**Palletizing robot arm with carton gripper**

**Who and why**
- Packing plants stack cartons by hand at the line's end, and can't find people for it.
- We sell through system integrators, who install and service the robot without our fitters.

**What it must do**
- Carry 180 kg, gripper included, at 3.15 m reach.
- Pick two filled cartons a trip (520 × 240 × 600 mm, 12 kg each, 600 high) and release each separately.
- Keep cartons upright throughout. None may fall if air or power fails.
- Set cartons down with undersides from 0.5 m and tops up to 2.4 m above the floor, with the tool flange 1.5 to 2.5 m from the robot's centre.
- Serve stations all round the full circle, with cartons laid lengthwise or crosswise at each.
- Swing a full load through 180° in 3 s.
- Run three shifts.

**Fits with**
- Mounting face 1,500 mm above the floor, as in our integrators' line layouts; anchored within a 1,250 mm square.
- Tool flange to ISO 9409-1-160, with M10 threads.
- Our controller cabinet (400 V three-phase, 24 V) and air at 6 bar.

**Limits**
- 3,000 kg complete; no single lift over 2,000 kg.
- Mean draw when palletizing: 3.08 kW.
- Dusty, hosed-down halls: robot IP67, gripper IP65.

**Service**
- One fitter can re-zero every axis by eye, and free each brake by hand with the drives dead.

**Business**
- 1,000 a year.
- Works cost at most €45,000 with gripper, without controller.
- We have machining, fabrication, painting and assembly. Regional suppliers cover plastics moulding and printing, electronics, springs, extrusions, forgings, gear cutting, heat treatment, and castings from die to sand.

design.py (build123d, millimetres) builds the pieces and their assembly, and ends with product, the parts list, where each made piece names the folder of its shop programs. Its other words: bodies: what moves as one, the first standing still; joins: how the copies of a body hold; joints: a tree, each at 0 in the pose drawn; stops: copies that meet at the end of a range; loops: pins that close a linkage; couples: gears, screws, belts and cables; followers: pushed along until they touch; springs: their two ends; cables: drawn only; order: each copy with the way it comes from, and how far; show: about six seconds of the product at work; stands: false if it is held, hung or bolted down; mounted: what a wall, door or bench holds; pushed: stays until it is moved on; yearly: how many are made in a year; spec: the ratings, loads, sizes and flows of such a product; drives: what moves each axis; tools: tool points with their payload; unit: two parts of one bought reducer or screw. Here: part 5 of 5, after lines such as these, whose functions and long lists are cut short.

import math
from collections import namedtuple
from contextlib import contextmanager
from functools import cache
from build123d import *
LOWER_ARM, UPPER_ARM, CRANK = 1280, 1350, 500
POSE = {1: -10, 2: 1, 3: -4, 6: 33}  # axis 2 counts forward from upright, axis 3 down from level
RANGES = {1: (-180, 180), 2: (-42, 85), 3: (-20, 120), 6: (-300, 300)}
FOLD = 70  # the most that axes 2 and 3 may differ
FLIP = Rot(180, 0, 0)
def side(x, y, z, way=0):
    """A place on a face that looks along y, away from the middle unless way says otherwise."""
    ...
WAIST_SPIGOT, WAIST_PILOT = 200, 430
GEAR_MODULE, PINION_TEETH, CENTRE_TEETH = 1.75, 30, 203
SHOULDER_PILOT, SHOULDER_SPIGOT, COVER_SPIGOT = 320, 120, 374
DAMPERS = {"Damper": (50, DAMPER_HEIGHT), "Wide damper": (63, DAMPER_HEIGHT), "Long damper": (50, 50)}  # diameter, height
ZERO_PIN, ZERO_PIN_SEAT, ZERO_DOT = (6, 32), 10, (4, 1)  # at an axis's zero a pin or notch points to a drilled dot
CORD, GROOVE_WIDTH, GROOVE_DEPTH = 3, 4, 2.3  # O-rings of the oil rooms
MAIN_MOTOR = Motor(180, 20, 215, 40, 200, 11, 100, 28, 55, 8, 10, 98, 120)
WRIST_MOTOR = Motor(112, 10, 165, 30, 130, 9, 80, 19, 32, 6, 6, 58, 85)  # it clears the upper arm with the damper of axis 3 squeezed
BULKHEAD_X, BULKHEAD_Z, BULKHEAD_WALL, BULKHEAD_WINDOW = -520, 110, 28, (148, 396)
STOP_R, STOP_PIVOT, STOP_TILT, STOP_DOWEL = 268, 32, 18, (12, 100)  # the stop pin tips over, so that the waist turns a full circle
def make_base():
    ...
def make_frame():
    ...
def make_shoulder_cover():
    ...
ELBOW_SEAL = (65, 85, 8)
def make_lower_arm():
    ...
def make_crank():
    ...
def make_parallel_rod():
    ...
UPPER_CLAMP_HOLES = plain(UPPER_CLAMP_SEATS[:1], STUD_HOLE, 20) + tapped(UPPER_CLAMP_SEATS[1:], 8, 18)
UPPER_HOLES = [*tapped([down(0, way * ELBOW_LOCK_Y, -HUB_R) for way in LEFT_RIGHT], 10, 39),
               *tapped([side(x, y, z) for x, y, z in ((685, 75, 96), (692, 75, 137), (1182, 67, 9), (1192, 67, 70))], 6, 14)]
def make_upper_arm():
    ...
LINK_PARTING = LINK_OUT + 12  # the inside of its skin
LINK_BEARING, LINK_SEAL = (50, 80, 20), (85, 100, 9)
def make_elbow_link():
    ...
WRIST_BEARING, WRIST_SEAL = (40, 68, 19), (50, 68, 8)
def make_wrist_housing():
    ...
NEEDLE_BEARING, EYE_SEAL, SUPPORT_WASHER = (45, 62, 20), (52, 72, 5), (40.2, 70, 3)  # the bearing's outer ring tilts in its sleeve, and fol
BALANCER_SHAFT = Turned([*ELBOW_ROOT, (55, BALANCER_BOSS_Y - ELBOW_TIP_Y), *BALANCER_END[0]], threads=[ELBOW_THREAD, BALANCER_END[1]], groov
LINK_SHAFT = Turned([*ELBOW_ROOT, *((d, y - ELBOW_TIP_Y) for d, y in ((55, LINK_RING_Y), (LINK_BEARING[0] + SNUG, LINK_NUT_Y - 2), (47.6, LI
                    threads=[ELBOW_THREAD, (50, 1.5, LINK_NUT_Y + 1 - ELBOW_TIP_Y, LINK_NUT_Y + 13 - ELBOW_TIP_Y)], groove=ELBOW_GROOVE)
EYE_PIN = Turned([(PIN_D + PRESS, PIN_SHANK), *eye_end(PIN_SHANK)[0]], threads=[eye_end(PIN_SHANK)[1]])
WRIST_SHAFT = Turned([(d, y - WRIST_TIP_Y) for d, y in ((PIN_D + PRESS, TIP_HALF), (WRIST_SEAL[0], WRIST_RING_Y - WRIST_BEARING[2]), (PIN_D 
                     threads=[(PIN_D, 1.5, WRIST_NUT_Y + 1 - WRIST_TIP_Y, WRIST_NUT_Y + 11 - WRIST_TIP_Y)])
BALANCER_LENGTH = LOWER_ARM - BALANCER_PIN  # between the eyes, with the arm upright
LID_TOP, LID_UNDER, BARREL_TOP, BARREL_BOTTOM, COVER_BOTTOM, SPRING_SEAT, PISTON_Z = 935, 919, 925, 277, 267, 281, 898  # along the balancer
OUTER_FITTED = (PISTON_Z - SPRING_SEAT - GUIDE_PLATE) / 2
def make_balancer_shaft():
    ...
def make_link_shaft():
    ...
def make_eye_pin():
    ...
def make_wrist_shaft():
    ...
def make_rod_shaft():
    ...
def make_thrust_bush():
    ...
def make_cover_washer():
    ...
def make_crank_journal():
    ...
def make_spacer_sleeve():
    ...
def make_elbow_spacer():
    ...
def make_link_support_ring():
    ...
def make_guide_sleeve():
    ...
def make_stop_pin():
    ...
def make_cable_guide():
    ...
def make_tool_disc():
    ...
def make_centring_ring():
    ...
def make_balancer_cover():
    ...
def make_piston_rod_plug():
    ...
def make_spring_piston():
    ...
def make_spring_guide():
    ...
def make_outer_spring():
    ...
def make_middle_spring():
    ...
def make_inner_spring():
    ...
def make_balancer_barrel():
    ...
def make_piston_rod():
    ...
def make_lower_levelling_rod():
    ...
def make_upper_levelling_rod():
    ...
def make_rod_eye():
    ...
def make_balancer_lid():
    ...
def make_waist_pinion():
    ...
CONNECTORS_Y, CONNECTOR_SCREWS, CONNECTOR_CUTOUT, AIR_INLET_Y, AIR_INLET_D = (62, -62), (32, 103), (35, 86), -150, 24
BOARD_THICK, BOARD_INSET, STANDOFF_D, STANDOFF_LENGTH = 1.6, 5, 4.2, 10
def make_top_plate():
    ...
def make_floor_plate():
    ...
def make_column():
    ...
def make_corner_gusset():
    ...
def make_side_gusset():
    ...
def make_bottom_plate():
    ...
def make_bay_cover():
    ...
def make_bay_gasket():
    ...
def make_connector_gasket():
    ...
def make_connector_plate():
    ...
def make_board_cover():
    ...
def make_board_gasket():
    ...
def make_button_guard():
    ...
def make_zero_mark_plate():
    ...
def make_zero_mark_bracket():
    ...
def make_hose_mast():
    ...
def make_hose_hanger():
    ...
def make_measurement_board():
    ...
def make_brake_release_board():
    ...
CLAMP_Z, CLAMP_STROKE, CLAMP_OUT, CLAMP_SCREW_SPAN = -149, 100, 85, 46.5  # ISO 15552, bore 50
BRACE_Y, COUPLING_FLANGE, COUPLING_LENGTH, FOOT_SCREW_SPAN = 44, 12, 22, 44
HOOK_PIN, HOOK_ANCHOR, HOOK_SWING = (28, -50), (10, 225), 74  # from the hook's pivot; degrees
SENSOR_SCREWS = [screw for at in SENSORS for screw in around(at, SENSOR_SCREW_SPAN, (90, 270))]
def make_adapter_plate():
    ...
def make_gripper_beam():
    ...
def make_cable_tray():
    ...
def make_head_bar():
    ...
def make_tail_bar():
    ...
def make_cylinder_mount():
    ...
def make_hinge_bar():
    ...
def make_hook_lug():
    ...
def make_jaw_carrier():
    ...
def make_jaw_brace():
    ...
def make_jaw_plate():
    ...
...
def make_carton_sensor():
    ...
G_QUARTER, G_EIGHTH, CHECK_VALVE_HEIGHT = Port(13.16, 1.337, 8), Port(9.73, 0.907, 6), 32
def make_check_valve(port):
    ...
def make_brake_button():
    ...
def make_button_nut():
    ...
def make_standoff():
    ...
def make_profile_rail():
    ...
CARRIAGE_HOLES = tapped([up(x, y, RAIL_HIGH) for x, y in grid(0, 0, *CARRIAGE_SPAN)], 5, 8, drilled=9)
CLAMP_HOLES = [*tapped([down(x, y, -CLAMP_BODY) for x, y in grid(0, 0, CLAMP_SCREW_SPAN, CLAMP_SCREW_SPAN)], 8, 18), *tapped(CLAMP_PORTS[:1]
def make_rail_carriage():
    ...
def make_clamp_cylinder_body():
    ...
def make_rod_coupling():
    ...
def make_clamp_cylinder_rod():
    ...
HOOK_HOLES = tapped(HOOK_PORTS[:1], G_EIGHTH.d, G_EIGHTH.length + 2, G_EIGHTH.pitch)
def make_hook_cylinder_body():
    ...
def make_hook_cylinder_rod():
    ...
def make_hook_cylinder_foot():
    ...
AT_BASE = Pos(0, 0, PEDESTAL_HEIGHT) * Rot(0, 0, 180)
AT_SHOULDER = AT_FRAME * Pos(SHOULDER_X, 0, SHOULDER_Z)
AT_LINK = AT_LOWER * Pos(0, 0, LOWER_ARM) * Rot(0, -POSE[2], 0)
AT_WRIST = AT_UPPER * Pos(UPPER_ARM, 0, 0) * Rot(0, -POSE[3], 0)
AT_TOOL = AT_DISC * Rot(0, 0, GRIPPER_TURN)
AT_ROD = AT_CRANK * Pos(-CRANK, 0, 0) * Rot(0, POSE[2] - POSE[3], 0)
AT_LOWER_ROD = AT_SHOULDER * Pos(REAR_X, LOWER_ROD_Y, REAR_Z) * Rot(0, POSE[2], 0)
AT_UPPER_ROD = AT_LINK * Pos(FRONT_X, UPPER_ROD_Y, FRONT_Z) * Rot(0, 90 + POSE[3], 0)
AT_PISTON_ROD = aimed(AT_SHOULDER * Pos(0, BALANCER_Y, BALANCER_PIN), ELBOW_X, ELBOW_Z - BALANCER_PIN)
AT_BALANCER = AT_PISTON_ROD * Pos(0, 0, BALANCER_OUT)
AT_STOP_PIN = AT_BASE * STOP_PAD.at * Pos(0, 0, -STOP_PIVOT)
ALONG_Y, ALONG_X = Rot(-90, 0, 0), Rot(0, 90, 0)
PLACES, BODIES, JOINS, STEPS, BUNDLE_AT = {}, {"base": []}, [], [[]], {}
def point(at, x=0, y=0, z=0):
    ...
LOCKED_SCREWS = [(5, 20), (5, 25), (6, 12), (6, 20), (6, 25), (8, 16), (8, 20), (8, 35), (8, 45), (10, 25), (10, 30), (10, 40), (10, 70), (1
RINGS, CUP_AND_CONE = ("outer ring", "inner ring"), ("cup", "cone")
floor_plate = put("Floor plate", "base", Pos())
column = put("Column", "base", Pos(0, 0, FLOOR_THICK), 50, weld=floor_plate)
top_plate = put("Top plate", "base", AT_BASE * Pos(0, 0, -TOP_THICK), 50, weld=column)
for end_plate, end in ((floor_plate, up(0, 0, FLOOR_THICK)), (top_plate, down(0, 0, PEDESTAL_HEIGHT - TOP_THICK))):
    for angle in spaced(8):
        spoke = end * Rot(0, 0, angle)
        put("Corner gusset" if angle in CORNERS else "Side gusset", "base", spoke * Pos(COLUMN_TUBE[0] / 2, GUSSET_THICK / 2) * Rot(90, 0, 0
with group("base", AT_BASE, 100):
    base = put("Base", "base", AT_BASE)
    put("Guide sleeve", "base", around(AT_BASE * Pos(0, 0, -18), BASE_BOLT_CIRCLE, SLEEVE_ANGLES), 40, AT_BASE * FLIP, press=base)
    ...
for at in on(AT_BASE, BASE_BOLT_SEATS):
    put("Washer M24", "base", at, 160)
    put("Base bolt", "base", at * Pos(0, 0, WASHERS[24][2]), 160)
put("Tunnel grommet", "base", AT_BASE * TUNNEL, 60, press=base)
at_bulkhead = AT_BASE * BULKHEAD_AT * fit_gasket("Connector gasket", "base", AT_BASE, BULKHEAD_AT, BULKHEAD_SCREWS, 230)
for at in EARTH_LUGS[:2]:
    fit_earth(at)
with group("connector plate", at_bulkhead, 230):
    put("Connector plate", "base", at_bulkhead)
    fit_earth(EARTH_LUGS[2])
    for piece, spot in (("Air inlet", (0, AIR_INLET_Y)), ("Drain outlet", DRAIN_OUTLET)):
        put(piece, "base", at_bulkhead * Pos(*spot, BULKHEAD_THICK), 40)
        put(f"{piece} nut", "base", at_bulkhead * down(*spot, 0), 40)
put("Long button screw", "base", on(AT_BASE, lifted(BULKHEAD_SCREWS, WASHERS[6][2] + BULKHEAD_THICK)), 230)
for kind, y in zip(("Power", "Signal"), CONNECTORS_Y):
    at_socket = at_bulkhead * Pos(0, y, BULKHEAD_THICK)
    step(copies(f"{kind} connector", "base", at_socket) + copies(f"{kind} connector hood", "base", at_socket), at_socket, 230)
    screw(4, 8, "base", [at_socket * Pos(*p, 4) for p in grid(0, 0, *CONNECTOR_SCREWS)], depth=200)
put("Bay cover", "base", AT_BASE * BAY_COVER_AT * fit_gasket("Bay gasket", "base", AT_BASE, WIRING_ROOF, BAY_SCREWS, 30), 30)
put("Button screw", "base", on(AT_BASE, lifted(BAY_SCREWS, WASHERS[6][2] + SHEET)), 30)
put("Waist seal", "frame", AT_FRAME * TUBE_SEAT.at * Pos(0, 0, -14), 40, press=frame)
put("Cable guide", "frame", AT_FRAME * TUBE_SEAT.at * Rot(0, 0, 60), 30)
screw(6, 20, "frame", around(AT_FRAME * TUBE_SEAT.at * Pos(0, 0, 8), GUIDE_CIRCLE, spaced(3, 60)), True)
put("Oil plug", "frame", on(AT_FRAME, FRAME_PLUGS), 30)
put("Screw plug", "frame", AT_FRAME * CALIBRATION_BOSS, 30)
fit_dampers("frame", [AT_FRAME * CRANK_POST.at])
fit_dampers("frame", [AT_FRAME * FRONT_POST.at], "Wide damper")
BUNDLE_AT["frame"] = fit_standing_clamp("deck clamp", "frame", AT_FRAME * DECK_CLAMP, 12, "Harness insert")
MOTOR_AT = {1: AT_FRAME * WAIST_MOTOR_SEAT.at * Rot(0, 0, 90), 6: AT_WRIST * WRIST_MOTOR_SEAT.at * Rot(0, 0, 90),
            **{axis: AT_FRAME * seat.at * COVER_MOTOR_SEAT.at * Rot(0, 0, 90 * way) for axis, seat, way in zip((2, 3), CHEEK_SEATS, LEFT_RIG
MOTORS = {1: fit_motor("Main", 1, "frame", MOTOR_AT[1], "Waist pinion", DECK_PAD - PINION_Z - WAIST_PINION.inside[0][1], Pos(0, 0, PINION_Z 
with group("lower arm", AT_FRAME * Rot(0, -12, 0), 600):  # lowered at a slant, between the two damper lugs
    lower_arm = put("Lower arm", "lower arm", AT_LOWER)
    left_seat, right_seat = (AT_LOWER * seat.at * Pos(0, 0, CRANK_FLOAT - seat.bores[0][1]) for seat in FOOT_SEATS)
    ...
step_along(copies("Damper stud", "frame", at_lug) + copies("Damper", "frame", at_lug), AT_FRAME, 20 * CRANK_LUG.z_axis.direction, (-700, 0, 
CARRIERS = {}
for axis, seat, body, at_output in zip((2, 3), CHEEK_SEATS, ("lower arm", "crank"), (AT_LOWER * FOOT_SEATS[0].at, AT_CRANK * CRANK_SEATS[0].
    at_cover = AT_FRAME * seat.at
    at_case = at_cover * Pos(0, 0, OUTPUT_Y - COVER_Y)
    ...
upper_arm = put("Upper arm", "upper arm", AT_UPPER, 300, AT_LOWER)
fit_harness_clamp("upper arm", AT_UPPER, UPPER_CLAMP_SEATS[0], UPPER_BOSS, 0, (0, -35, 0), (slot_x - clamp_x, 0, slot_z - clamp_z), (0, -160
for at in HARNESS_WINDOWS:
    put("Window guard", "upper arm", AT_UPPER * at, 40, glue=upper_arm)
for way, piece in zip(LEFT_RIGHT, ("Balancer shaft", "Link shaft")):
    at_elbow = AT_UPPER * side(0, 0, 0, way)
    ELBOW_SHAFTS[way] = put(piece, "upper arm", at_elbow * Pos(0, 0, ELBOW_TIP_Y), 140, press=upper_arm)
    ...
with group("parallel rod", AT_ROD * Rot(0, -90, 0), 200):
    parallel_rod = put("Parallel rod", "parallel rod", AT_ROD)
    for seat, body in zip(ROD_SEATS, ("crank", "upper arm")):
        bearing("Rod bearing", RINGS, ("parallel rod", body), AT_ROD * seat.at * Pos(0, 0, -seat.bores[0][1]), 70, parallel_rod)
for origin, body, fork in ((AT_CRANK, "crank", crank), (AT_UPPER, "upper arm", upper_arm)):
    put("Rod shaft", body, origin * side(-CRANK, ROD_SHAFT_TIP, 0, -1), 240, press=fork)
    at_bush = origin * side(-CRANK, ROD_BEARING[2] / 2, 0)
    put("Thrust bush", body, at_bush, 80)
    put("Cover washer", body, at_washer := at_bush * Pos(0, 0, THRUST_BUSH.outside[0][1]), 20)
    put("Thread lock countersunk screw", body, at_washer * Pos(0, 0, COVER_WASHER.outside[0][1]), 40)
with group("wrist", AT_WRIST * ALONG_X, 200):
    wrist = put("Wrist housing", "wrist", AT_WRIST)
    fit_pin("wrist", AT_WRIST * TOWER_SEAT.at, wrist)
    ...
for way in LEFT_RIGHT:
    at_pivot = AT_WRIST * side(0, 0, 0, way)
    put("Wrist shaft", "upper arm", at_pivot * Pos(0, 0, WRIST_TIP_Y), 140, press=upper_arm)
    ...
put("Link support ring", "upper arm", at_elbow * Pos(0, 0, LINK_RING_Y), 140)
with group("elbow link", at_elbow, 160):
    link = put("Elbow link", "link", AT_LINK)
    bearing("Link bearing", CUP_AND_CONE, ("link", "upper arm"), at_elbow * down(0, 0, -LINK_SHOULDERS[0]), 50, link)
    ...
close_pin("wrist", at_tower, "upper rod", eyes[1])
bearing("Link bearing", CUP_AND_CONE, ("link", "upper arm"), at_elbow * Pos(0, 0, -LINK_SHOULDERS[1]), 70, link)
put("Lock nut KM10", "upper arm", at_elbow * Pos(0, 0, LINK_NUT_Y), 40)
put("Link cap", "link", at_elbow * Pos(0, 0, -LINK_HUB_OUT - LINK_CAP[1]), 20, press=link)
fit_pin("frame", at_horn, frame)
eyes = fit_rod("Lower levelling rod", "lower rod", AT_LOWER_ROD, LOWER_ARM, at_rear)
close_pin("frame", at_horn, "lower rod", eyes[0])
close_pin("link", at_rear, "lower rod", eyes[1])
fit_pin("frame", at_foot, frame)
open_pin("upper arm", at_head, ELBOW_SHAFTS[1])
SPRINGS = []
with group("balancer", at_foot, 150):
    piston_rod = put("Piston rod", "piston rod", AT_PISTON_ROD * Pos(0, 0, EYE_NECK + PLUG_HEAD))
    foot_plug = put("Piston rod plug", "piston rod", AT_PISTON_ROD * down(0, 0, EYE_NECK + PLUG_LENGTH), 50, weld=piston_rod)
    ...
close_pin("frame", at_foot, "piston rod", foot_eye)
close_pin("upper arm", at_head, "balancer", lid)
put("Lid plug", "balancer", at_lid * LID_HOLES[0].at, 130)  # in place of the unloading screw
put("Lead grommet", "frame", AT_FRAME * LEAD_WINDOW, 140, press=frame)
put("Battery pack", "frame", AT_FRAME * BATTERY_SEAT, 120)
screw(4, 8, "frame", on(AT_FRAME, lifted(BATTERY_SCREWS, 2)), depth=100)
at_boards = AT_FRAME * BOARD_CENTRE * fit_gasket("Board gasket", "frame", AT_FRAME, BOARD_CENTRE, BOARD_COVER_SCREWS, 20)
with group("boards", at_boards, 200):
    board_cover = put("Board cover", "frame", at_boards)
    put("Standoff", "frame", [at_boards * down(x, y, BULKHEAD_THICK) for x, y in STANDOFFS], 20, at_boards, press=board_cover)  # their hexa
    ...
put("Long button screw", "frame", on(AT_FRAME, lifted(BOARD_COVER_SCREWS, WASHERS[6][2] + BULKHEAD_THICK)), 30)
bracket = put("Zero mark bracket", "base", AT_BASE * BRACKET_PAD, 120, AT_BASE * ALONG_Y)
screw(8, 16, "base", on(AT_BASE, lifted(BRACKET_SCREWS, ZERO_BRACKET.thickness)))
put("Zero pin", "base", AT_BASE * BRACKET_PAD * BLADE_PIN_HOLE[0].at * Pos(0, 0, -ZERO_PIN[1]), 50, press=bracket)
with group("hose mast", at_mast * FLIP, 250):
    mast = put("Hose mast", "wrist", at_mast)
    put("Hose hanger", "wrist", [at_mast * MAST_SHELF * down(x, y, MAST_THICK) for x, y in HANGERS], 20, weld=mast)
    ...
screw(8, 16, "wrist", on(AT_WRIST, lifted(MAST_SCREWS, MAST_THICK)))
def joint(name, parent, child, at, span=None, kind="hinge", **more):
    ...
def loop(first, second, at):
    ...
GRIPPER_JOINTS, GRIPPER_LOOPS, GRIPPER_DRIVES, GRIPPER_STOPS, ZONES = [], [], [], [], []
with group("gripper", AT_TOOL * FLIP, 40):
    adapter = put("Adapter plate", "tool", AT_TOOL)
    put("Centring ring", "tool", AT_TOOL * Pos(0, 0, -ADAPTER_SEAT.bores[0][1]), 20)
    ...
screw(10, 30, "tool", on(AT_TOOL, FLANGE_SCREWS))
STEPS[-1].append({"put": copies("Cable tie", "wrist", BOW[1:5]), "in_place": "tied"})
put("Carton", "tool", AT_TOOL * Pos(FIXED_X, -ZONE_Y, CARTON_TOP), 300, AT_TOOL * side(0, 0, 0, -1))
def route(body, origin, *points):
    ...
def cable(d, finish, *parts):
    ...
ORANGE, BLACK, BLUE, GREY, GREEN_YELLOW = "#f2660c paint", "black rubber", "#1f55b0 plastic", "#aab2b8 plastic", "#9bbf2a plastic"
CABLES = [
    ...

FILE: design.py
    # floor cables, as far as the pedestal's foot
    *(cable(d, GREY, route("base", AT_BASE, (BULKHEAD_X - 120, y, 110), (-720, y, 70), (-700, y, -70), (-540, y, -sag), (-380, y, -sag - 30), (-335, y, -450), (-335, y, -1200), (-420, y, -1440), (-560, y, -1460)))
      for d, y, sag in zip((22, 16), CONNECTORS_Y, (200, 150))),
]

# ---------------------------------------------------------------- pieces
IRON, MILD, S355, C45, TEMPERED, ALUMINIUM = "ductile iron", "mild steel S235", "structural steel S355", "steel C45", "alloy steel 42CrMo4", "aluminium 6061-T6"
CREAM, BRIGHT, ANODISED = "#d9d5bd paint", "steel", "anodised aluminium"

MADE = {
    (MILD, CREAM): ["Floor plate", "Column", "Top plate", "Corner gusset", "Side gusset"],
    (IRON, ORANGE): ["Base", "Frame", "Lower arm", "Crank", "Parallel rod", "Upper arm", "Elbow link", "Wrist housing"],
    ("cast iron", ORANGE): ["Shoulder cover"],
    (S355, ORANGE): ["Rod eye", "Lower levelling rod", "Upper levelling rod", "Piston rod", "Piston rod plug", "Balancer barrel", "Balancer cover"],
    ("cast steel", ORANGE): ["Balancer lid"],
    (MILD, ORANGE): ["Bottom plate", "Bay cover", "Connector plate", "Board cover"],
    (TEMPERED, "blackened steel"): ["Link shaft", "Wrist shaft", "Crank journal", "Guide sleeve"],
    (TEMPERED, ORANGE): ["Balancer shaft", "Eye pin", "Rod shaft", "Stop pin"],
    (C45, "blackened steel"): ["Thrust bush", "Elbow spacer", "Link support ring", "Spring piston"],
    (C45, ORANGE): ["Cover washer"],
    (C45, "nickel"): ["Tool disc"],
    (S355, "blackened steel"): ["Spacer sleeve"],
    ("case-hardening steel 16MnCr5", "ground steel"): ["Waist pinion"],
    ("acetal (POM)", "black plastic"): ["Cable guide", "Spring guide", "Button guard"],
    ("spring steel", "blackened steel"): ["Outer spring", "Middle spring", "Inner spring"],
    (MILD, "#5c6870 paint"): ["Zero mark bracket"],
    (MILD, "zinc steel"): ["Zero mark plate"],
    (S355, "zinc steel"): ["Hose mast", "Hose hanger"],
    (ALUMINIUM, ANODISED): ["Adapter plate", "Centring ring", "Gripper beam", "Head bar", "Tail bar", "Cylinder mount", "Jaw carrier", "Jaw plate", "Hinge bar", "Jaw brace"],
    ("aluminium 6063-T6", ANODISED): ["Fixed jaw panel"],
    ("stainless steel 304", "stainless steel"): ["Carton hook", "Hook lug"],
    ("foam", BLACK): ["Board gasket", "Bay gasket", "Connector gasket"],
    ("aluminium 5052-H32", ANODISED): ["Cable tray"],
    ("FR4", "green plastic"): ["Measurement board", "Brake release board"],
}
CAP_SCREWS = [(3, 8), (3, 12), (4, 8), (8, 40), (12, 50), (12, 60), (12, 70), (16, 60), (16, 70)]


def thread(d, pitch, z0, z1, male=True):
    return {"male": male, "d": d, "pitch": pitch, "from": [0, 0, z0], "to": [0, 0, z1]}


def threads_of(holes):
    return [{"male": False, "d": hole.tap, "pitch": hole.pitch, "from": point(hole.at), "to": point(hole.at, z=-hole.tap_depth)} for hole in holes if hole.tap]


def socket_threads(places, sizes):
    return [{"male": True, "d": d, "pitch": 1, "from": point(at), "to": point(at, z=-SOCKET_THREAD - 2)} for at, d in zip(places, sizes)]


def bought(name, material, finish, grams, threads=(), **more):
    return {"bought": name, "material": material, "finish": finish, "grams": grams, **({"threads": list(threads)} if threads else {}), **more}


def motor_parts(kind, motor, name, grams):
    looks = {"housing": ("aluminium", ORANGE), "stator": ("electrical steel and copper", "copper"), "rotor": ("steel and magnets", BRIGHT),
             "brake": ("steel", "blackened steel"), "resolver": ("steel and copper", "brass"), "cap": ("aluminium", ORANGE)}
    threads = {"rotor": threads_of(centre_hole(motor)), "cap": socket_threads(motor_sockets(motor), MOTOR_SOCKETS)}
    return {f"{kind} motor {part}": bought(name, *look, mass, threads.get(part, ())) for (part, look), mass in zip(looks.items(), grams)}


def bearing_parts(piece, halves, name, grams):
    return {f"{piece} {half}": bought(name, "bearing steel 100Cr6", "ground steel", mass) for half, mass in zip(halves, grams)}


def damper_parts(piece, grams, stud_grams):
    name = "polyurethane stop buffer {} x {}, 92 Shore A, with stud M8".format(*DAMPERS[piece])
    return {piece: bought(name, "polyurethane rubber", BLACK, grams), f"{piece} stud": bought(name, "steel", "zinc steel", stud_grams, [thread(8, 1.25, 0, -13)])}


def plug(d, rating, finish, grams):
    return bought(f"keyed circular plug M{d}, {rating}, IP67", "zinc", finish, grams, [thread(d, 1, -SOCKET_THREAD, 0, False)])


def seal(sizes, grams):
    return bought("rotary shaft seal {} x {} x {}, NBR".format(*sizes), "rubber NBR", BLACK, grams)


WAIST_UNIT = "hollow two-stage cycloidal reducer, class 400, ratio 33.14, 3920 N m, with its main bearings and centre gear"
SHOULDER_UNIT = "two-stage cycloidal reducer, class 450, ratio 192.75, 4410 N m, with its main bearings and input pinion"
WRIST_UNIT = "two-stage cycloidal reducer, class 40, ratio 81, 412 N m, with its main bearings and input pinion"
RATIOS = {1: 232 / 7, 2: 192.75, 3: 192.75, 6: 81}
TWIN_UNIT = "twin pipe clamp DIN 3015-3 for two lines 16, with its cover plate"
RAIL_UNIT = "profile rail and carriage 20, 280 long, 17.8 kN and 200 N m a carriage"
CLAMP_UNIT, HOOK_UNIT = "ISO air cylinder 50 x 100, magnetic piston, 1178 N at 6 bar", "round air cylinder 25 x 60 with clevis and pivot foot, 295 N at 6 bar"
PIECES = {
    **{name: {"folder": name.lower().replace(" ", "_"), "material": material, "finish": finish} for (material, finish), names in MADE.items() for name in names},
    **motor_parts("Main", MAIN_MOTOR, "AC servomotor 400 V 5.5 kW, 26 N m, 70 N m peak, 23 A, 5000 rpm, with resolver and 24 V spring brake 45 N m", (5200, 9500, 7000, 3000, 300, 900)),
    **motor_parts("Wrist", WRIST_MOTOR, "AC servomotor 400 V 1.5 kW, 6.5 N m, 18 N m peak, 4500 rpm, with resolver and 24 V spring brake 9 N m", (1900, 2100, 2100, 900, 200, 400)),
    "Waist reducer case": bought(WAIST_UNIT, "alloy steel", ORANGE, 58000),
    "Waist reducer carrier": bought(WAIST_UNIT, "alloy steel", BRIGHT, 77000, threads_of(WAIST_CARRIER_HOLES)),
    "Waist reducer centre gear": bought(WAIST_UNIT, "case-hardened steel", "ground steel", 15000),
    "Shoulder reducer case": bought(SHOULDER_UNIT, "alloy steel", "blackened steel", 27000),
    "Shoulder reducer carrier": bought(SHOULDER_UNIT, "alloy steel", BRIGHT, 39000),
    "Shoulder reducer pinion": bought(SHOULDER_UNIT, "case-hardened steel", "ground steel", 430),
    "Wrist reducer case": bought(WRIST_UNIT, "alloy steel", ORANGE, 5400),
    "Wrist reducer carrier": bought(WRIST_UNIT, "alloy steel", BRIGHT, 3800, threads_of(WRIST_CARRIER_HOLES)),
    "Wrist reducer pinion": bought(WRIST_UNIT, "case-hardened steel", "ground steel", 160),
    **bearing_parts("Elbow bearing", CUP_AND_CONE, "taper roller bearing 32012, 60 x 95 x 23, 95 kN", (190, 410)),
    **bearing_parts("Link bearing", CUP_AND_CONE, "taper roller bearing 32010, 50 x 80 x 20, 70 kN", (120, 260)),
    **bearing_parts("Wrist bearing", CUP_AND_CONE, "taper roller bearing 32008, 40 x 68 x 19, 60 kN", (90, 180)),
    **bearing_parts("Crank bearing", RINGS, "sealed spherical roller bearing BS2-2213, 65 x 120 x 38, 190 kN", (600, 1100)),
    **bearing_parts("Rod bearing", RINGS, "sealed spherical roller bearing BS2-2208, 40 x 80 x 28, 96 kN", (200, 380)),
    **bearing_parts("Needle bearing", ("sleeve", *RINGS), "self-aligning needle bearing RPNA 45/62 with inner ring, 40 x 62 x 20, clearance C3, 27.5 kN, 53 kN static", (20, 160, 52)),
    "Waist seal": seal(TUBE_SEAL, 90), "Elbow inner seal": seal(ELBOW_SEAL, 35), "Elbow outer seal": seal(ELBOW_OUTER_SEAL, 40),
    "Link seal": seal(LINK_SEAL, 40), "Wrist seal": seal(WRIST_SEAL, 25), "Eye seal": seal(EYE_SEAL, 15),
    "Link cap": bought("sealing end cap 80 x 10, NBR", "rubber NBR", ORANGE, 50),
    "Wrist cap": bought("sealing end cap 68 x 8, NBR", "rubber NBR", GREY, 35),
    **{f"O ring {bore}": {"bought": f"ORING {bore}x{CORD}", "material": "rubber NBR"}
       for bore in (WRIST_MOTOR.pilot + 10, MAIN_MOTOR.pilot + 10, *OUTPUT_RINGS, SHOULDER_PILOT - 5, WAIST_PILOT - 5)},
    "Cover O ring": {"bought": "ORING 385x3", "material": "rubber NBR"}, "Wrist O ring": {"bought": "ORING 131x2", "material": "rubber NBR"},
    "Lock nut KM8": bought("bearing lock nut KM8, M40x1.5, thread lock", "steel", ORANGE, 85, [thread(40, 1.5, 0, KM8[2], False)]),
    "Lock nut KM10": bought("bearing lock nut KM10, M50x1.5, thread lock", "steel", "blackened steel", 150, [thread(50, 1.5, 0, KM10[2], False)]),
    "Lock nut KM12": bought("bearing lock nut KM12, M60x2, thread lock", "steel", ORANGE, 170, [thread(60, 2, 0, KM12[2], False)]),
    "Pinion washer": bought("large washer DIN 440, 11 x 34 x 3", "steel", "blackened steel", 19),
    "Support washer": bought("hardened support washer 40 x 70 x 3", "spring steel", ORANGE, 60),
    "Wrist circlip": bought("bore circlip DIN 472 68 x 2.5", "spring steel", "blackened steel", 18, flexible=True),
    "Oil plug": bought("magnetic screw plug DIN908 M20x1.5 with its seal", "steel", ORANGE, 42, [thread(20, 1.5, 0, -14)]),
    "Wrist oil plug": bought("magnetic screw plug DIN908 M12x1.5 with its seal", "steel", "zinc steel", 14, [thread(12, 1.5, 0, -12)]),
    "Screw plug": bought("screw plug DIN908 M20x1.5", "steel", ORANGE, 42, [thread(20, 1.5, 0, -14)]),
    **damper_parts("Damper", 50, 50), **damper_parts("Wide damper", 80, 80), **damper_parts("Long damper", 105, 50),
    "Guide ring": bought("rod guide strip 25 x 2, fabric with PTFE, cut to length", "phenolic laminate", "grey plastic", 16),
    "Piston band": bought("piston guide ring 194 x 189 x 9.7, slit, PTFE with 40% bronze", "PTFE", "brown plastic", 45),
    "Guide snap ring": bought("round wire snap ring DIN 7993 B80, in a bore 80, wire 3.2", "spring steel", "blackened steel", 15, flexible=True),
    "Hook bush": bought("flanged plain bush 10 x 12 x 4, dry-running", "acetal (POM)", "grey plastic", 0.4),
    "Harness clamp": bought("slit harness clamp 44 with stud M8", "steel", "zinc steel", 120, [thread(8, 1.25, -30, -HARNESS_CLAMP[1]), *threads_of(PINCH_THREAD)]),
    "Harness insert": bought("slit clamp insert 44 for five lines, EPDM", "rubber EPDM", BLACK, 26), "Hose insert": bought("slit clamp insert 44 for one hose 16, EPDM", "rubber EPDM", BLACK, 32),
    "Twin clamp": bought(TWIN_UNIT, "PP", "black plastic", 26), "Twin clamp cover": bought(TWIN_UNIT, "steel", "zinc steel", 36),
    "Cable tie": bought("cable tie 7.6 x 1.5", "PA6", "black plastic", 2, flexible=True),
    **{f"{place} guard": bought("edge guard strip, EPDM, cut to length", "rubber EPDM", BLACK, grams) for place, grams in (("Window", 38), ("Notch", 38))},
    "Breather": bought("breather and drain plug M12x1.5 with its seal, IP67", "brass", "nickel", 20, [thread(12, 1.5, 0, -11)]),
    **{f"Screw M{size}x{length}": {"bought": f"ISO4762 M{size}x{length}"} for size, length in CAP_SCREWS},
    **{f"Painted screw M{size}x{length}": {"bought": f"ISO4762 M{size}x{length}", "finish": ORANGE} for size, length in ((8, 25), (8, 35), (10, 40))},
    **{f"Thread lock screw M{size}x{length}": {"bought": f"ISO4762 M{size}x{length}"} for size, length in LOCKED_SCREWS},
    "Washer M8": bought("hardened washer 8.4 x 13 x 1.5", "steel", "zinc steel", 1), "Washer M12": bought("hardened washer 13 x 19 x 1.5", "steel", "zinc steel", 2),
    **{f"Washer M{size}": {"bought": f"ISO7089 M{size}"} for size in (6, 10, 16, 24)},
    "Button screw": {"bought": "ISO7380 M6x12", "finish": "zinc steel"}, "Long button screw": {"bought": "ISO7380 M6x16", "finish": "zinc steel"},
    "Thread lock countersunk screw": {"bought": "ISO10642 M10x25", "finish": ORANGE}, "Thread lock tray screw": {"bought": "ISO7380 M8x16", "finish": "zinc steel"},
    "Thread lock set screw": {"bought": "ISO4026 M10x20"}, "Serrated washer": bought("serrated lock washer DIN 6798 A 6.4", "spring steel", "zinc steel", 0.4),
    "Base bolt": {"bought": "ISO4017 M24x100"}, "Clamp nut": {"bought": "ISO4035 M8"}, "Clamp lock nut": {"bought": "ISO7040 M8", "finish": ORANGE}, "Rod nut": {"bought": "ISO4035 M16x1.5"},
    "Flange dowel": {"bought": "ISO2338 10x24"}, "Clevis pin": {"bought": "ISO2338 10x20"}, "Stop pin dowel": {"bought": "ISO2338 12x100"}, "Zero pin": {"bought": "ISO2338 6x32"},
    "Standoff": bought("self-clinching blind standoff M3 x 10", "steel", "zinc steel", 0.6, [thread(3, 0.5, STANDOFF_LENGTH, 2, False)]),
    "Shoulder screw": bought("shoulder screw 10 x 5, M8, thread lock", "stainless steel", "stainless steel", 18, [thread(8, 1.25, 0, -13)]),
    **{f"{kind} connector{part}": bought(f"heavy-duty {rating} connector, size 16B, IP67, with its flange gasket and its plug", "aluminium", "grey paint", 300)
       for kind, rating in (("Power", "12 + PE pole 690 V 50 A"), ("Signal", "40 pole 250 V 10 A")) for part in ("", " hood")},
    "Earth lug": bought("crimp ring terminal M6, 6 mm2, for the protective earth", "copper", "zinc steel", 3),
    "Lid plug": bought("screw plug M12, polyamide", "PA6", "black plastic", 2, [thread(12, 1.75, 0, -12)]),
    "Air inlet": bought("bulkhead hose fitting M24x1.5, bore 12.5, 16 bar, with its seal", "brass", "nickel", 150, [thread(AIR_INLET_D, 1.5, 0, -26)]),
    "Drain outlet": bought("bulkhead hose fitting M24x1.5 with its seal and its screw plug", "brass", "nickel", 180, [thread(AIR_INLET_D, 1.5, 0, -26)]),
    **{f"{piece} nut": bought("hex lock nut M24x1.5", "brass", "nickel", 15, [thread(AIR_INLET_D, 1.5, 0, 6, False)]) for piece in ("Air inlet", "Drain outlet")},
    "Drain nipple": bought("push-on hose nipple M12x1.5 with its seal", "steel", "zinc steel", 25, [thread(12, 1.5, 0, -12)]),
    "Tunnel grommet": bought("split strain-relief grommet 180 x 44 for nine lines, EPDM", "rubber EPDM", BLACK, 220),
    "Motor power plug": plug(POWER_SOCKET, "3 + PE pole 630 V 30 A lasting", ORANGE, 90), "Tool plug": plug(POWER_SOCKET, "12 pole 160 V 8 A", BLUE, 90),
    "Resolver plug": plug(SIGNAL_SOCKET, "8 pole 30 V 2 A", ORANGE, 20), "Brake plug": plug(SIGNAL_SOCKET, "4 pole 250 V 4 A", ORANGE, 20),
    "Lead grommet": bought("split cable grommet 90 x 60 for ten leads, EPDM", "rubber EPDM", BLACK, 120),
    "Battery pack": bought("primary lithium battery pack 7.2 V 2.6 Ah in its holder, with protection", "ABS", "blue plastic", 70),
    "Brake button": bought("panel push button 12 mm, 24 V 3 A, IP67", "brass", "black plastic", 9, [thread(12, 1, 0, -12)]),
    "Button nut": bought("hex lock nut M12x1, 15 across flats, 2.5 high", "brass", "nickel", 2, [thread(12, 1, 0, 2.5, False)]),
    "Junction box": bought("junction box for tool signals and air, IP67", "aluminium", "#b9cbdc paint", 1100, socket_threads(JUNCTION_SOCKETS, [POWER_SOCKET] * 2)),
    "Valve terminal": bought("valve terminal, four double-solenoid 5/2 valves, pressure monitor and two inputs, 24 V 4 W, IP65", "aluminium", "#e4eaee paint", 900, socket_threads([VALVE_SOCKET], [POWER_SOCKET])),
    **{f"{kind} check valve": bought(f"pilot-operated check valve {size}, 10 bar", "brass", "nickel", grams, [thread(port.d, port.pitch, 0, -port.length)])
       for kind, size, port, grams in (("Clamp", "G1/4", G_QUARTER, 45), ("Hook", "G1/8", G_EIGHTH, 26))},
    "Carton sensor": bought("diffuse photoelectric sensor 24 V 20 mA, IP67", "ABS", "#f0a020 plastic", 20),
    "Rod coupling": bought("flanged floating coupling for a piston rod M16x1.5, 2 mm of side play", "steel", "zinc steel", 210, [thread(16, 1.5, COUPLING_LENGTH, 0, False)]),
    "Profile rail": bought(RAIL_UNIT, "bearing steel", "ground steel", 530), "Rail carriage": bought(RAIL_UNIT, "bearing steel", "ground steel", 390, threads_of(CARRIAGE_HOLES)),
    "Clamp cylinder body": bought(CLAMP_UNIT, "aluminium", ANODISED, 1135, threads_of(CLAMP_HOLES)), "Clamp cylinder rod": bought(CLAMP_UNIT, "chromed steel C45", "chrome", 615, [thread(16, 1.5, 37, 69)]),
    "Hook cylinder body": bought(HOOK_UNIT, "stainless steel", "aluminium", 200, threads_of(HOOK_HOLES)), "Hook cylinder rod": bought(HOOK_UNIT, "stainless steel", "chrome", 210), "Hook cylinder foot": bought(HOOK_UNIT, "steel", "zinc steel", 75),
    "Carton": bought("carton 520 x 240 x 600, filled", "card", "#c49a6c paint", 12000, prop=True),
}
for name, planned in (("Balancer shaft", BALANCER_SHAFT), ("Link shaft", LINK_SHAFT), ("Eye pin", EYE_PIN), ("Wrist shaft", WRIST_SHAFT)):
    PIECES[name]["threads"] = [thread(*sizes) for sizes in planned.threads]
PIECES["Upper arm"]["threads"] = threads_of(UPPER_HOLES + UPPER_CLAMP_HOLES)


def placed(piece, shape):
    return [at * shape for at in PLACES[piece]]


if __name__ == "__main__":
    assembly = Compound(children=[
        *placed("Floor plate", make_floor_plate()),  # Floor plate
        *placed("Column", make_column()),  # Column
        *placed("Top plate", make_top_plate()),  # Top plate
        *placed("Side gusset", make_side_gusset()),  # Side gusset
        *placed("Corner gusset", make_corner_gusset()),  # Corner gusset
        *placed("Base", make_base()),  # Base
        *placed("Guide sleeve", make_guide_sleeve()),  # Guide sleeve
        *placed("Stop pin", make_stop_pin()),  # Stop pin
        *placed("Stop pin dowel", make_dowel(*STOP_DOWEL)),  # Stop pin dowel
        *placed("Frame", make_frame()),  # Frame
        *placed("Waist reducer carrier", make_waist_reducer_carrier()),  # Waist reducer carrier
        *placed("Waist reducer centre gear", make_waist_reducer_centre_gear()),  # Waist reducer centre gear
        *placed("Waist reducer case", make_waist_reducer_case()),  # Waist reducer case
        *placed("O ring 425", make_o_ring(425)),  # O ring 425
        *placed("Washer M12", make_washer(12)),  # Washer M12
        *placed("Screw M12x70", make_cap_screw(12, 70)),  # Screw M12x70
        *placed("Washer M16", make_washer(16)),  # Washer M16
        *placed("Screw M16x70", make_cap_screw(16, 70)),  # Screw M16x70
        *placed("Bottom plate", make_bottom_plate()),  # Bottom plate
        *placed("Button screw", make_button_screw()),  # Button screw
        *placed("Washer M24", make_washer(24)),  # Washer M24
        *placed("Base bolt", make_base_bolt()),  # Base bolt
        *placed("Drain nipple", make_drain_nipple()),  # Drain nipple
        *placed("Tunnel grommet", make_tunnel_grommet()),  # Tunnel grommet
        *placed("Serrated washer", make_serrated_washer()),  # Serrated washer
        *placed("Earth lug", make_earth_lug()),  # Earth lug
        *placed("Connector plate", make_connector_plate()),  # Connector plate
        *placed("Power connector", make_connector()),  # Power connector
        *placed("Power connector hood", make_connector_hood()),  # Power connector hood
        *placed("Screw M4x8", make_cap_screw(4, 8)),  # Screw M4x8
        *placed("Signal connector", make_connector()),  # Signal connector
        *placed("Signal connector hood", make_connector_hood()),  # Signal connector hood
        *placed("Air inlet", make_air_inlet()),  # Air inlet
        *placed("Air inlet nut", make_bulkhead_nut()),  # Air inlet nut
        *placed("Drain outlet", make_drain_outlet()),  # Drain outlet
        *placed("Drain outlet nut", make_bulkhead_nut()),  # Drain outlet nut
        *placed("Bay cover", make_bay_cover()),  # Bay cover
        *placed("Bay gasket", make_bay_gasket()),  # Bay gasket
        *placed("Connector gasket", make_connector_gasket()),  # Connector gasket
        *placed("Breather", make_breather()),  # Breather
        *placed("Waist seal", make_waist_seal()),  # Waist seal
        *placed("Cable guide", make_cable_guide()),  # Cable guide
        *placed("Washer M6", make_washer(6)),  # Washer M6
        *placed("Thread lock screw M6x20", make_cap_screw(6, 20)),  # Thread lock screw M6x20
        *placed("Oil plug", make_oil_plug()),  # Oil plug
        *placed("Screw plug", make_oil_plug()),  # Screw plug
        *placed("Damper stud", make_damper_stud("Damper")),  # Damper stud
        *placed("Damper", make_damper("Damper")),  # Damper
        *placed("Wide damper stud", make_damper_stud("Wide damper")),  # Wide damper stud
        *placed("Wide damper", make_damper("Wide damper")),  # Wide damper
        *placed("Main motor housing", make_main_motor_housing()),  # Main motor housing
        *placed("Main motor stator", make_main_motor_stator()),  # Main motor stator
        *placed("Main motor brake", make_main_motor_brake()),  # Main motor brake
        *placed("Main motor resolver", make_main_motor_resolver()),  # Main motor resolver
        *placed("Main motor cap", make_main_motor_cap()),  # Main motor cap
        *placed("Main motor rotor", make_main_motor_rotor()),  # Main motor rotor
        *placed("Waist pinion", make_waist_pinion()),  # Waist pinion
        *placed("Pinion washer", make_pinion_washer()),  # Pinion washer
        *placed("Thread lock screw M10x25", make_cap_screw(10, 25)),  # Thread lock screw M10x25
        *placed("O ring 110", make_o_ring(110)),  # O ring 110
        *placed("Washer M10", make_washer(10)),  # Washer M10
        *placed("Painted screw M10x40", make_cap_screw(10, 40)),  # Painted screw M10x40
        *placed("Motor power plug", make_plug(POWER_SOCKET)),  # Motor power plug
        *placed("Resolver plug", make_plug(SIGNAL_SOCKET)),  # Resolver plug
        *placed("Brake plug", make_plug(SIGNAL_SOCKET)),  # Brake plug
        *placed("Lower arm", make_lower_arm()),  # Lower arm
        *placed("Zero pin", make_dowel(*ZERO_PIN)),  # Zero pin
        *placed("Crank bearing outer ring", make_crank_bearing_outer_ring()),  # Crank bearing outer ring
        *placed("Crank bearing inner ring", make_crank_bearing_inner_ring()),  # Crank bearing inner ring
        *placed("Crank", make_crank()),  # Crank
        *placed("Crank journal", make_crank_journal()),  # Crank journal
        *placed("Spacer sleeve", make_spacer_sleeve()),  # Spacer sleeve
        *placed("Long damper stud", make_damper_stud("Long damper")),  # Long damper stud
        *placed("Long damper", make_damper("Long damper")),  # Long damper
        *placed("Harness clamp", make_harness_clamp()),  # Harness clamp
        *placed("Clamp nut", make_clamp_nut()),  # Clamp nut
        *placed("Clamp lock nut", make_clamp_lock_nut()),  # Clamp lock nut
        *placed("Harness insert", make_clamp_insert(BUNDLE.values())),  # Harness insert
        *placed("Hose insert", make_clamp_insert([(0, 0, TOOL_LINE_D)])),  # Hose insert
        *placed("Notch guard", make_notch_guard()),  # Notch guard
        *placed("Window guard", make_window_guard()),  # Window guard
        *placed("Shoulder reducer carrier", make_shoulder_reducer_carrier()),  # Shoulder reducer carrier
        *placed("Shoulder reducer case", make_shoulder_reducer_case()),  # Shoulder reducer case
        *placed("O ring 315", make_o_ring(315)),  # O ring 315
        *placed("O ring 130", make_o_ring(130)),  # O ring 130
        *placed("O ring 258", make_o_ring(258)),  # O ring 258
        *placed("Screw M12x60", make_cap_screw(12, 60)),  # Screw M12x60
        *placed("Screw M12x50", make_cap_screw(12, 50)),  # Screw M12x50
        *placed("Screw M16x60", make_cap_screw(16, 60)),  # Screw M16x60
        *placed("Cover O ring", make_cover_o_ring()),  # Cover O ring
        *placed("Shoulder cover", make_shoulder_cover()),  # Shoulder cover
        *placed("Painted screw M8x35", make_cap_screw(8, 35)),  # Painted screw M8x35
        *placed("Shoulder reducer pinion", make_shoulder_reducer_pinion()),  # Shoulder reducer pinion
        *placed("Upper arm", make_upper_arm()),  # Upper arm
        *placed("Balancer shaft", make_balancer_shaft()),  # Balancer shaft
        *placed("Thread lock set screw", make_set_screw()),  # Thread lock set screw
        *placed("Elbow inner seal", make_elbow_inner_seal()),  # Elbow inner seal
        *placed("Elbow bearing cup", make_elbow_bearing_cup()),  # Elbow bearing cup
        *placed("Elbow bearing cone", make_elbow_bearing_cone()),  # Elbow bearing cone
        *placed("Elbow spacer", make_elbow_spacer()),  # Elbow spacer
        *placed("Elbow outer seal", make_elbow_outer_seal()),  # Elbow outer seal
        *placed("Lock nut KM12", make_lock_nut_km12()),  # Lock nut KM12
        *placed("Link shaft", make_link_shaft()),  # Link shaft
        *placed("Parallel rod", make_parallel_rod()),  # Parallel rod
        *placed("Rod bearing outer ring", make_rod_bearing_outer_ring()),  # Rod bearing outer ring

        *placed("Rod bearing inner ring", make_rod_bearing_inner_ring()),  # Rod bearing inner ring
        *placed("Rod shaft", make_rod_shaft()),  # Rod shaft
        *placed("Thrust bush", make_thrust_bush()),  # Thrust bush
        *placed("Cover washer", make_cover_washer()),  # Cover washer
        *placed("Thread lock countersunk screw", make_countersunk_screw()),  # Thread lock countersunk screw
        *placed("Wrist housing", make_wrist_housing()),  # Wrist housing
        *placed("Eye pin", make_eye_pin()),  # Eye pin
        *placed("Eye seal", make_eye_seal()),  # Eye seal
        *placed("Support washer", make_support_washer()),  # Support washer
        *placed("Wrist reducer carrier", make_wrist_reducer_carrier()),  # Wrist reducer carrier
        *placed("Wrist reducer case", make_wrist_reducer_case()),  # Wrist reducer case
        *placed("Wrist O ring", make_wrist_o_ring()),  # Wrist O ring
        *placed("Washer M8", make_washer(8)),  # Washer M8
        *placed("Screw M8x40", make_cap_screw(8, 40)),  # Screw M8x40
        *placed("Tool disc", make_tool_disc()),  # Tool disc
        *placed("Thread lock screw M14x25", make_cap_screw(14, 25)),  # Thread lock screw M14x25
        *placed("Wrist motor housing", make_wrist_motor_housing()),  # Wrist motor housing
        *placed("Wrist motor stator", make_wrist_motor_stator()),  # Wrist motor stator
        *placed("Wrist motor brake", make_wrist_motor_brake()),  # Wrist motor brake
        *placed("Wrist motor resolver", make_wrist_motor_resolver()),  # Wrist motor resolver
        *placed("Wrist motor cap", make_wrist_motor_cap()),  # Wrist motor cap
        *placed("Wrist motor rotor", make_wrist_motor_rotor()),  # Wrist motor rotor
        *placed("Wrist reducer pinion", make_wrist_reducer_pinion()),  # Wrist reducer pinion
        *placed("Thread lock screw M6x25", make_cap_screw(6, 25)),  # Thread lock screw M6x25
        *placed("O ring 90", make_o_ring(90)),  # O ring 90
        *placed("Painted screw M8x25", make_cap_screw(8, 25)),  # Painted screw M8x25
        *placed("Wrist oil plug", make_wrist_oil_plug()),  # Wrist oil plug
        *placed("Zero mark plate", make_zero_mark_plate()),  # Zero mark plate
        *placed("Wrist shaft", make_wrist_shaft()),  # Wrist shaft
        *placed("Wrist seal", make_wrist_seal()),  # Wrist seal
        *placed("Wrist bearing cup", make_wrist_bearing_cup()),  # Wrist bearing cup
        *placed("Wrist bearing cone", make_wrist_bearing_cone()),  # Wrist bearing cone
        *placed("Wrist circlip", make_wrist_circlip()),  # Wrist circlip
        *placed("Lock nut KM8", make_lock_nut_km8()),  # Lock nut KM8
        *placed("Wrist cap", make_wrist_cap()),  # Wrist cap
        *placed("Link support ring", make_link_support_ring()),  # Link support ring
        *placed("Elbow link", make_elbow_link()),  # Elbow link
        *placed("Link bearing cup", make_link_bearing_cup()),  # Link bearing cup
        *placed("Link bearing cone", make_link_bearing_cone()),  # Link bearing cone
        *placed("Link seal", make_link_seal()),  # Link seal
        *placed("Upper levelling rod", make_upper_levelling_rod()),  # Upper levelling rod
        *placed("Rod eye", make_rod_eye()),  # Rod eye
        *placed("Needle bearing sleeve", make_needle_bearing_sleeve()),  # Needle bearing sleeve
        *placed("Needle bearing outer ring", make_needle_bearing_outer_ring()),  # Needle bearing outer ring
        *placed("Needle bearing inner ring", make_needle_bearing_inner_ring()),  # Needle bearing inner ring
        *placed("Lock nut KM10", make_lock_nut_km10()),  # Lock nut KM10
        *placed("Link cap", make_link_cap()),  # Link cap
        *placed("Lower levelling rod", make_lower_levelling_rod()),  # Lower levelling rod
        *placed("Piston rod", make_piston_rod()),  # Piston rod
        *placed("Piston rod plug", make_piston_rod_plug()),  # Piston rod plug
        *placed("Balancer cover", make_balancer_cover()),  # Balancer cover
        *placed("Guide ring", make_guide_ring()),  # Guide ring
        *placed("Guide snap ring", make_guide_snap_ring()),  # Guide snap ring
        *placed("Inner spring", make_inner_spring()),  # Inner spring
        *placed("Middle spring", make_middle_spring()),  # Middle spring
        *placed("Outer spring", make_outer_spring()),  # Outer spring
        *placed("Spring guide", make_spring_guide()),  # Spring guide
        *placed("Spring piston", make_spring_piston()),  # Spring piston
        *placed("Thread lock screw M20x50", make_cap_screw(20, 50)),  # Thread lock screw M20x50
        *placed("Piston band", make_piston_band()),  # Piston band
        *placed("Balancer barrel", make_balancer_barrel()),  # Balancer barrel
        *placed("Balancer lid", make_balancer_lid()),  # Balancer lid
        *placed("Lid plug", make_wrist_oil_plug()),  # Lid plug
        *placed("Lead grommet", make_lead_grommet()),  # Lead grommet
        *placed("Battery pack", make_battery_pack()),  # Battery pack
        *placed("Board gasket", make_board_gasket()),  # Board gasket
        *placed("Board cover", make_board_cover()),  # Board cover
        *placed("Standoff", make_standoff()),  # Standoff
        *placed("Brake button", make_brake_button()),  # Brake button
        *placed("Button nut", make_button_nut()),  # Button nut
        *placed("Button guard", make_button_guard()),  # Button guard
        *placed("Screw M3x12", make_cap_screw(3, 12)),  # Screw M3x12
        *placed("Measurement board", make_measurement_board()),  # Measurement board
        *placed("Screw M3x8", make_cap_screw(3, 8)),  # Screw M3x8
        *placed("Brake release board", make_brake_release_board()),  # Brake release board
        *placed("Long button screw", make_button_screw(16)),  # Long button screw
        *placed("Zero mark bracket", make_zero_mark_bracket()),  # Zero mark bracket
        *placed("Thread lock screw M8x16", make_cap_screw(8, 16)),  # Thread lock screw M8x16
        *placed("Hose mast", make_hose_mast()),  # Hose mast
        *placed("Hose hanger", make_hose_hanger()),  # Hose hanger
        *placed("Junction box", make_junction_box()),  # Junction box
        *placed("Tool plug", make_plug(POWER_SOCKET)),  # Tool plug
        *placed("Adapter plate", make_adapter_plate()),  # Adapter plate
        *placed("Centring ring", make_centring_ring()),  # Centring ring
        *placed("Flange dowel", make_dowel(10, 24)),  # Flange dowel
        *placed("Head bar", make_head_bar()),  # Head bar
        *placed("Carton sensor", make_carton_sensor()),  # Carton sensor
        *placed("Thread lock screw M10x30", make_cap_screw(10, 30)),  # Thread lock screw M10x30
        *placed("Gripper beam", make_gripper_beam()),  # Gripper beam
        *placed("Fixed jaw panel", make_fixed_jaw_panel()),  # Fixed jaw panel
        *placed("Thread lock screw M8x20", make_cap_screw(8, 20)),  # Thread lock screw M8x20
        *placed("Thread lock screw M10x70", make_cap_screw(10, 70)),  # Thread lock screw M10x70
        *placed("Profile rail", make_profile_rail()),  # Profile rail
        *placed("Thread lock screw M5x20", make_cap_screw(5, 20)),  # Thread lock screw M5x20
        *placed("Rail carriage", make_rail_carriage()),  # Rail carriage
        *placed("Jaw carrier", make_jaw_carrier()),  # Jaw carrier
        *placed("Jaw plate", make_jaw_plate()),  # Jaw plate
        *placed("Jaw brace", make_jaw_brace()),  # Jaw brace
        *placed("Rod coupling", make_rod_coupling()),  # Rod coupling
        *placed("Thread lock screw M5x25", make_cap_screw(5, 25)),  # Thread lock screw M5x25
        *placed("Clamp cylinder body", make_clamp_cylinder_body()),  # Clamp cylinder body
        *placed("Clamp cylinder rod", make_clamp_cylinder_rod()),  # Clamp cylinder rod
        *placed("Clamp check valve", make_check_valve(G_QUARTER)),  # Clamp check valve
        *placed("Cylinder mount", make_cylinder_mount()),  # Cylinder mount
        *placed("Thread lock screw M8x35", make_cap_screw(8, 35)),  # Thread lock screw M8x35
        *placed("Rod nut", make_rod_nut()),  # Rod nut
        *placed("Hinge bar", make_hinge_bar()),  # Hinge bar
        *placed("Carton hook", make_carton_hook()),  # Carton hook
        *placed("Hook lug", make_hook_lug()),  # Hook lug
        *placed("Hook bush", make_hook_bush()),  # Hook bush
        *placed("Shoulder screw", make_shoulder_screw()),  # Shoulder screw
        *placed("Hook cylinder body", make_hook_cylinder_body()),  # Hook cylinder body
        *placed("Hook cylinder rod", make_hook_cylinder_rod()),  # Hook cylinder rod
        *placed("Hook cylinder foot", make_hook_cylinder_foot()),  # Hook cylinder foot
        *placed("Hook check valve", make_check_valve(G_EIGHTH)),  # Hook check valve
        *placed("Thread lock screw M6x12", make_cap_screw(6, 12)),  # Thread lock screw M6x12
        *placed("Clevis pin", make_dowel(10, 20)),  # Clevis pin
        *placed("Tail bar", make_tail_bar()),  # Tail bar
        *placed("Thread lock screw M10x40", make_cap_screw(10, 40)),  # Thread lock screw M10x40
        *placed("Valve terminal", make_valve_terminal()),  # Valve terminal
        *placed("Cable tray", make_cable_tray()),  # Cable tray
        *placed("Thread lock tray screw", make_tray_screw()),  # Thread lock tray screw
        *placed("Twin clamp", make_twin_clamp()),  # Twin clamp
        *placed("Twin clamp cover", make_twin_clamp_cover()),  # Twin clamp cover
        *placed("Thread lock screw M8x45", make_cap_screw(8, 45)),  # Thread lock screw M8x45
        *placed("Cable tie", make_cable_tie()),  # Cable tie
        *placed("Carton", make_carton()),  # Carton
    ])


def travel(axis):
    return [end - POSE[axis] for end in RANGES[axis]]


def pose(a1, a2, a3, a6, seconds, **gripper):
    return {"move": {**{f"axis {axis}": angle - POSE[axis] for axis, angle in zip(POSE, (a1, a2, a3, a6))}, **{name.replace("_", " "): v for name, v in gripper.items()}}, "seconds": seconds}


ROBOT_GRAMS, PEDESTAL_GRAMS, GRIPPER_GRAMS = 1750000, 920000, 55000  # the last two are estimates
product = {
    "name": "Four-axis palletizing robot arm",
    "yearly": 1000,
    "pieces": PIECES,
    "bodies": BODIES,
    "joins": JOINS,
    "joints": [
        joint("axis 1", "base", "frame", at_waist, travel(1)),
        # the controller keeps axes 2 and 3 within FOLD of each other, so each has its whole range only with the other near its middle
        joint("axis 2", "frame", "lower arm", AT_SHOULDER * ALONG_Y, travel(2), after={"axis 3": 22 - POSE[3]}),
        joint("axis 3", "frame", "crank", AT_SHOULDER * ALONG_Y, travel(3), after={"axis 2": RANGES[3][1] - FOLD - POSE[2]}),
        joint("elbow", "lower arm", "upper arm", AT_LINK * ALONG_Y),
        joint("wrist pivot", "upper arm", "wrist", AT_WRIST * ALONG_Y),
        joint("axis 6", "wrist", "tool", AT_TOOL, travel(6)),
        joint("crank pin", "crank", "parallel rod", AT_ROD * ALONG_Y),
        joint("link pivot", "upper arm", "link", AT_LINK * side(0, LINK_PARTING, 0, 1)),
        joint("lower rod pin", "frame", "lower rod", AT_LOWER_ROD * ALONG_Y),
        joint("upper rod pin", "link", "upper rod", AT_UPPER_ROD * ALONG_Y),
        joint("balancer pin", "frame", "piston rod", AT_PISTON_ROD * ALONG_Y),
        joint("balancer stroke", "piston rod", "balancer", AT_PISTON_ROD * Pos(0, 0, SPRING_SEAT), (-4, 320), "slide"),
        joint("spring guide", "piston rod", "spring guide", AT_PISTON_ROD * Pos(0, 0, OUTER_FITTED), (-2, 160), "slide"),
        joint("stop pin", "base", "stop pin", AT_STOP_PIN * ALONG_X, (0, 2 * STOP_TILT)),
        joint("centre gear", "frame", "centre gear", at_waist * Pos(0, 0, CENTRE_GEAR_Z[0])),
        joint("axis 1 rotor", "frame", "axis 1 rotor", MOTOR_AT[1]),
        joint("axis 2 rotor", "frame", "axis 2 rotor", MOTOR_AT[2]),
        joint("axis 3 rotor", "frame", "axis 3 rotor", MOTOR_AT[3] * FLIP),
        joint("axis 6 rotor", "wrist", "axis 6 rotor", MOTOR_AT[6]),
        *GRIPPER_JOINTS,
    ],
    "loops": [
        loop("parallel rod", "upper arm", AT_ROD * side(0, 0, LOWER_ARM, 1)),
        loop("lower rod", "link", AT_LOWER_ROD * side(0, 0, LOWER_ARM, 1)),
        loop("upper rod", "wrist", AT_UPPER_ROD * side(0, 0, UPPER_ARM, 1)),
        loop("balancer", "upper arm", AT_BALANCER * side(0, 0, BALANCER_LENGTH, 1)),
        *GRIPPER_LOOPS,
    ],
    "couples": [
        {"follows": "centre gear", "drive": "axis 1", "ratio": -RATIOS[1], "between": centre_gear + waist_carrier, "unit": True},
        {"follows": "axis 1 rotor", "drive": "centre gear", "ratio": -CENTRE_TEETH / PINION_TEETH, "between": [MOTORS[1]["pinion"], *centre_gear]},
        *({"follows": f"axis {axis} rotor", "drive": f"axis {axis}", "ratio": RATIOS[axis], "between": [MOTORS[axis]["pinion"], CARRIERS[axis]], "unit": True} for axis in (2, 3, 6)),
        {"follows": "spring guide", "drive": "balancer stroke", "ratio": 0.5, "between": spring_guide + cover},  # no gearing: it floats between two equal spring packs
    ],
    "followers": [{"joint": "stop pin", "between": stop_pin + frame, "pushed": True}],
    "stops": [*GRIPPER_STOPS, *({"joint": "stop pin", "at": end, "between": stop_pin + base} for end in (0, 2 * STOP_TILT))],
    "springs": SPRINGS,
    "drives": [  # the lesser of what the reducer bears and what the motor gives through it at 85%
        *({"joint": f"axis {axis}", "by": [MOTORS[axis]["stator"], MOTORS[axis]["rotor"]], "rated": rated, "peak": peak, "speed": speed, "brake": True}
          for axis, rated, peak, speed in ((1, 3920, 9800, 130), (2, 4260, 11000, 130), (3, 4260, 11000, 130), (6, 410, 1000, 300))),
        *GRIPPER_DRIVES,
    ],
    "tools": [{"on": tool_disc[0], "at": point(AT_TOOL), "payload_kg": 180}],
    "cables": CABLES,
    "order": STEPS[0],
    "show": [
        pose(60, 25, 10, -30, 1.0),
        pose(60, 40, 30, -30, 0.5),
        pose(60, 40, 30, -30, 0.3, jaw_2=-CLAMP_OUT),
        pose(60, 38, 27, -30, 0.2),
        pose(20, -10, -12, 30, 0.9, hook_2=-HOOK_SWING),
        pose(-125, 20, 5, 155, 1.6),
        pose(-125, 54, 60, 155, 0.9, hook_1=HOOK_SWING, hook_2=0),  # both hooks clear the layer
        pose(-125, 58, 62, 155, 0.2),
        pose(-125, 58, 62, 155, 0.3, jaw_2=0),
        pose(-125, 54, 60, 155, 0.2),
        pose(-125, 54, 60, 155, 0.5, hook_1=0),  # back under the other carton before the arm travels on
        pose(*POSE.values(), 1.6),
    ],
    "stands": False,
    "mounted": floor_plate,
    "spec": {"grams": ROBOT_GRAMS + PEDESTAL_GRAMS + GRIPPER_GRAMS, "watts": 3080},
}
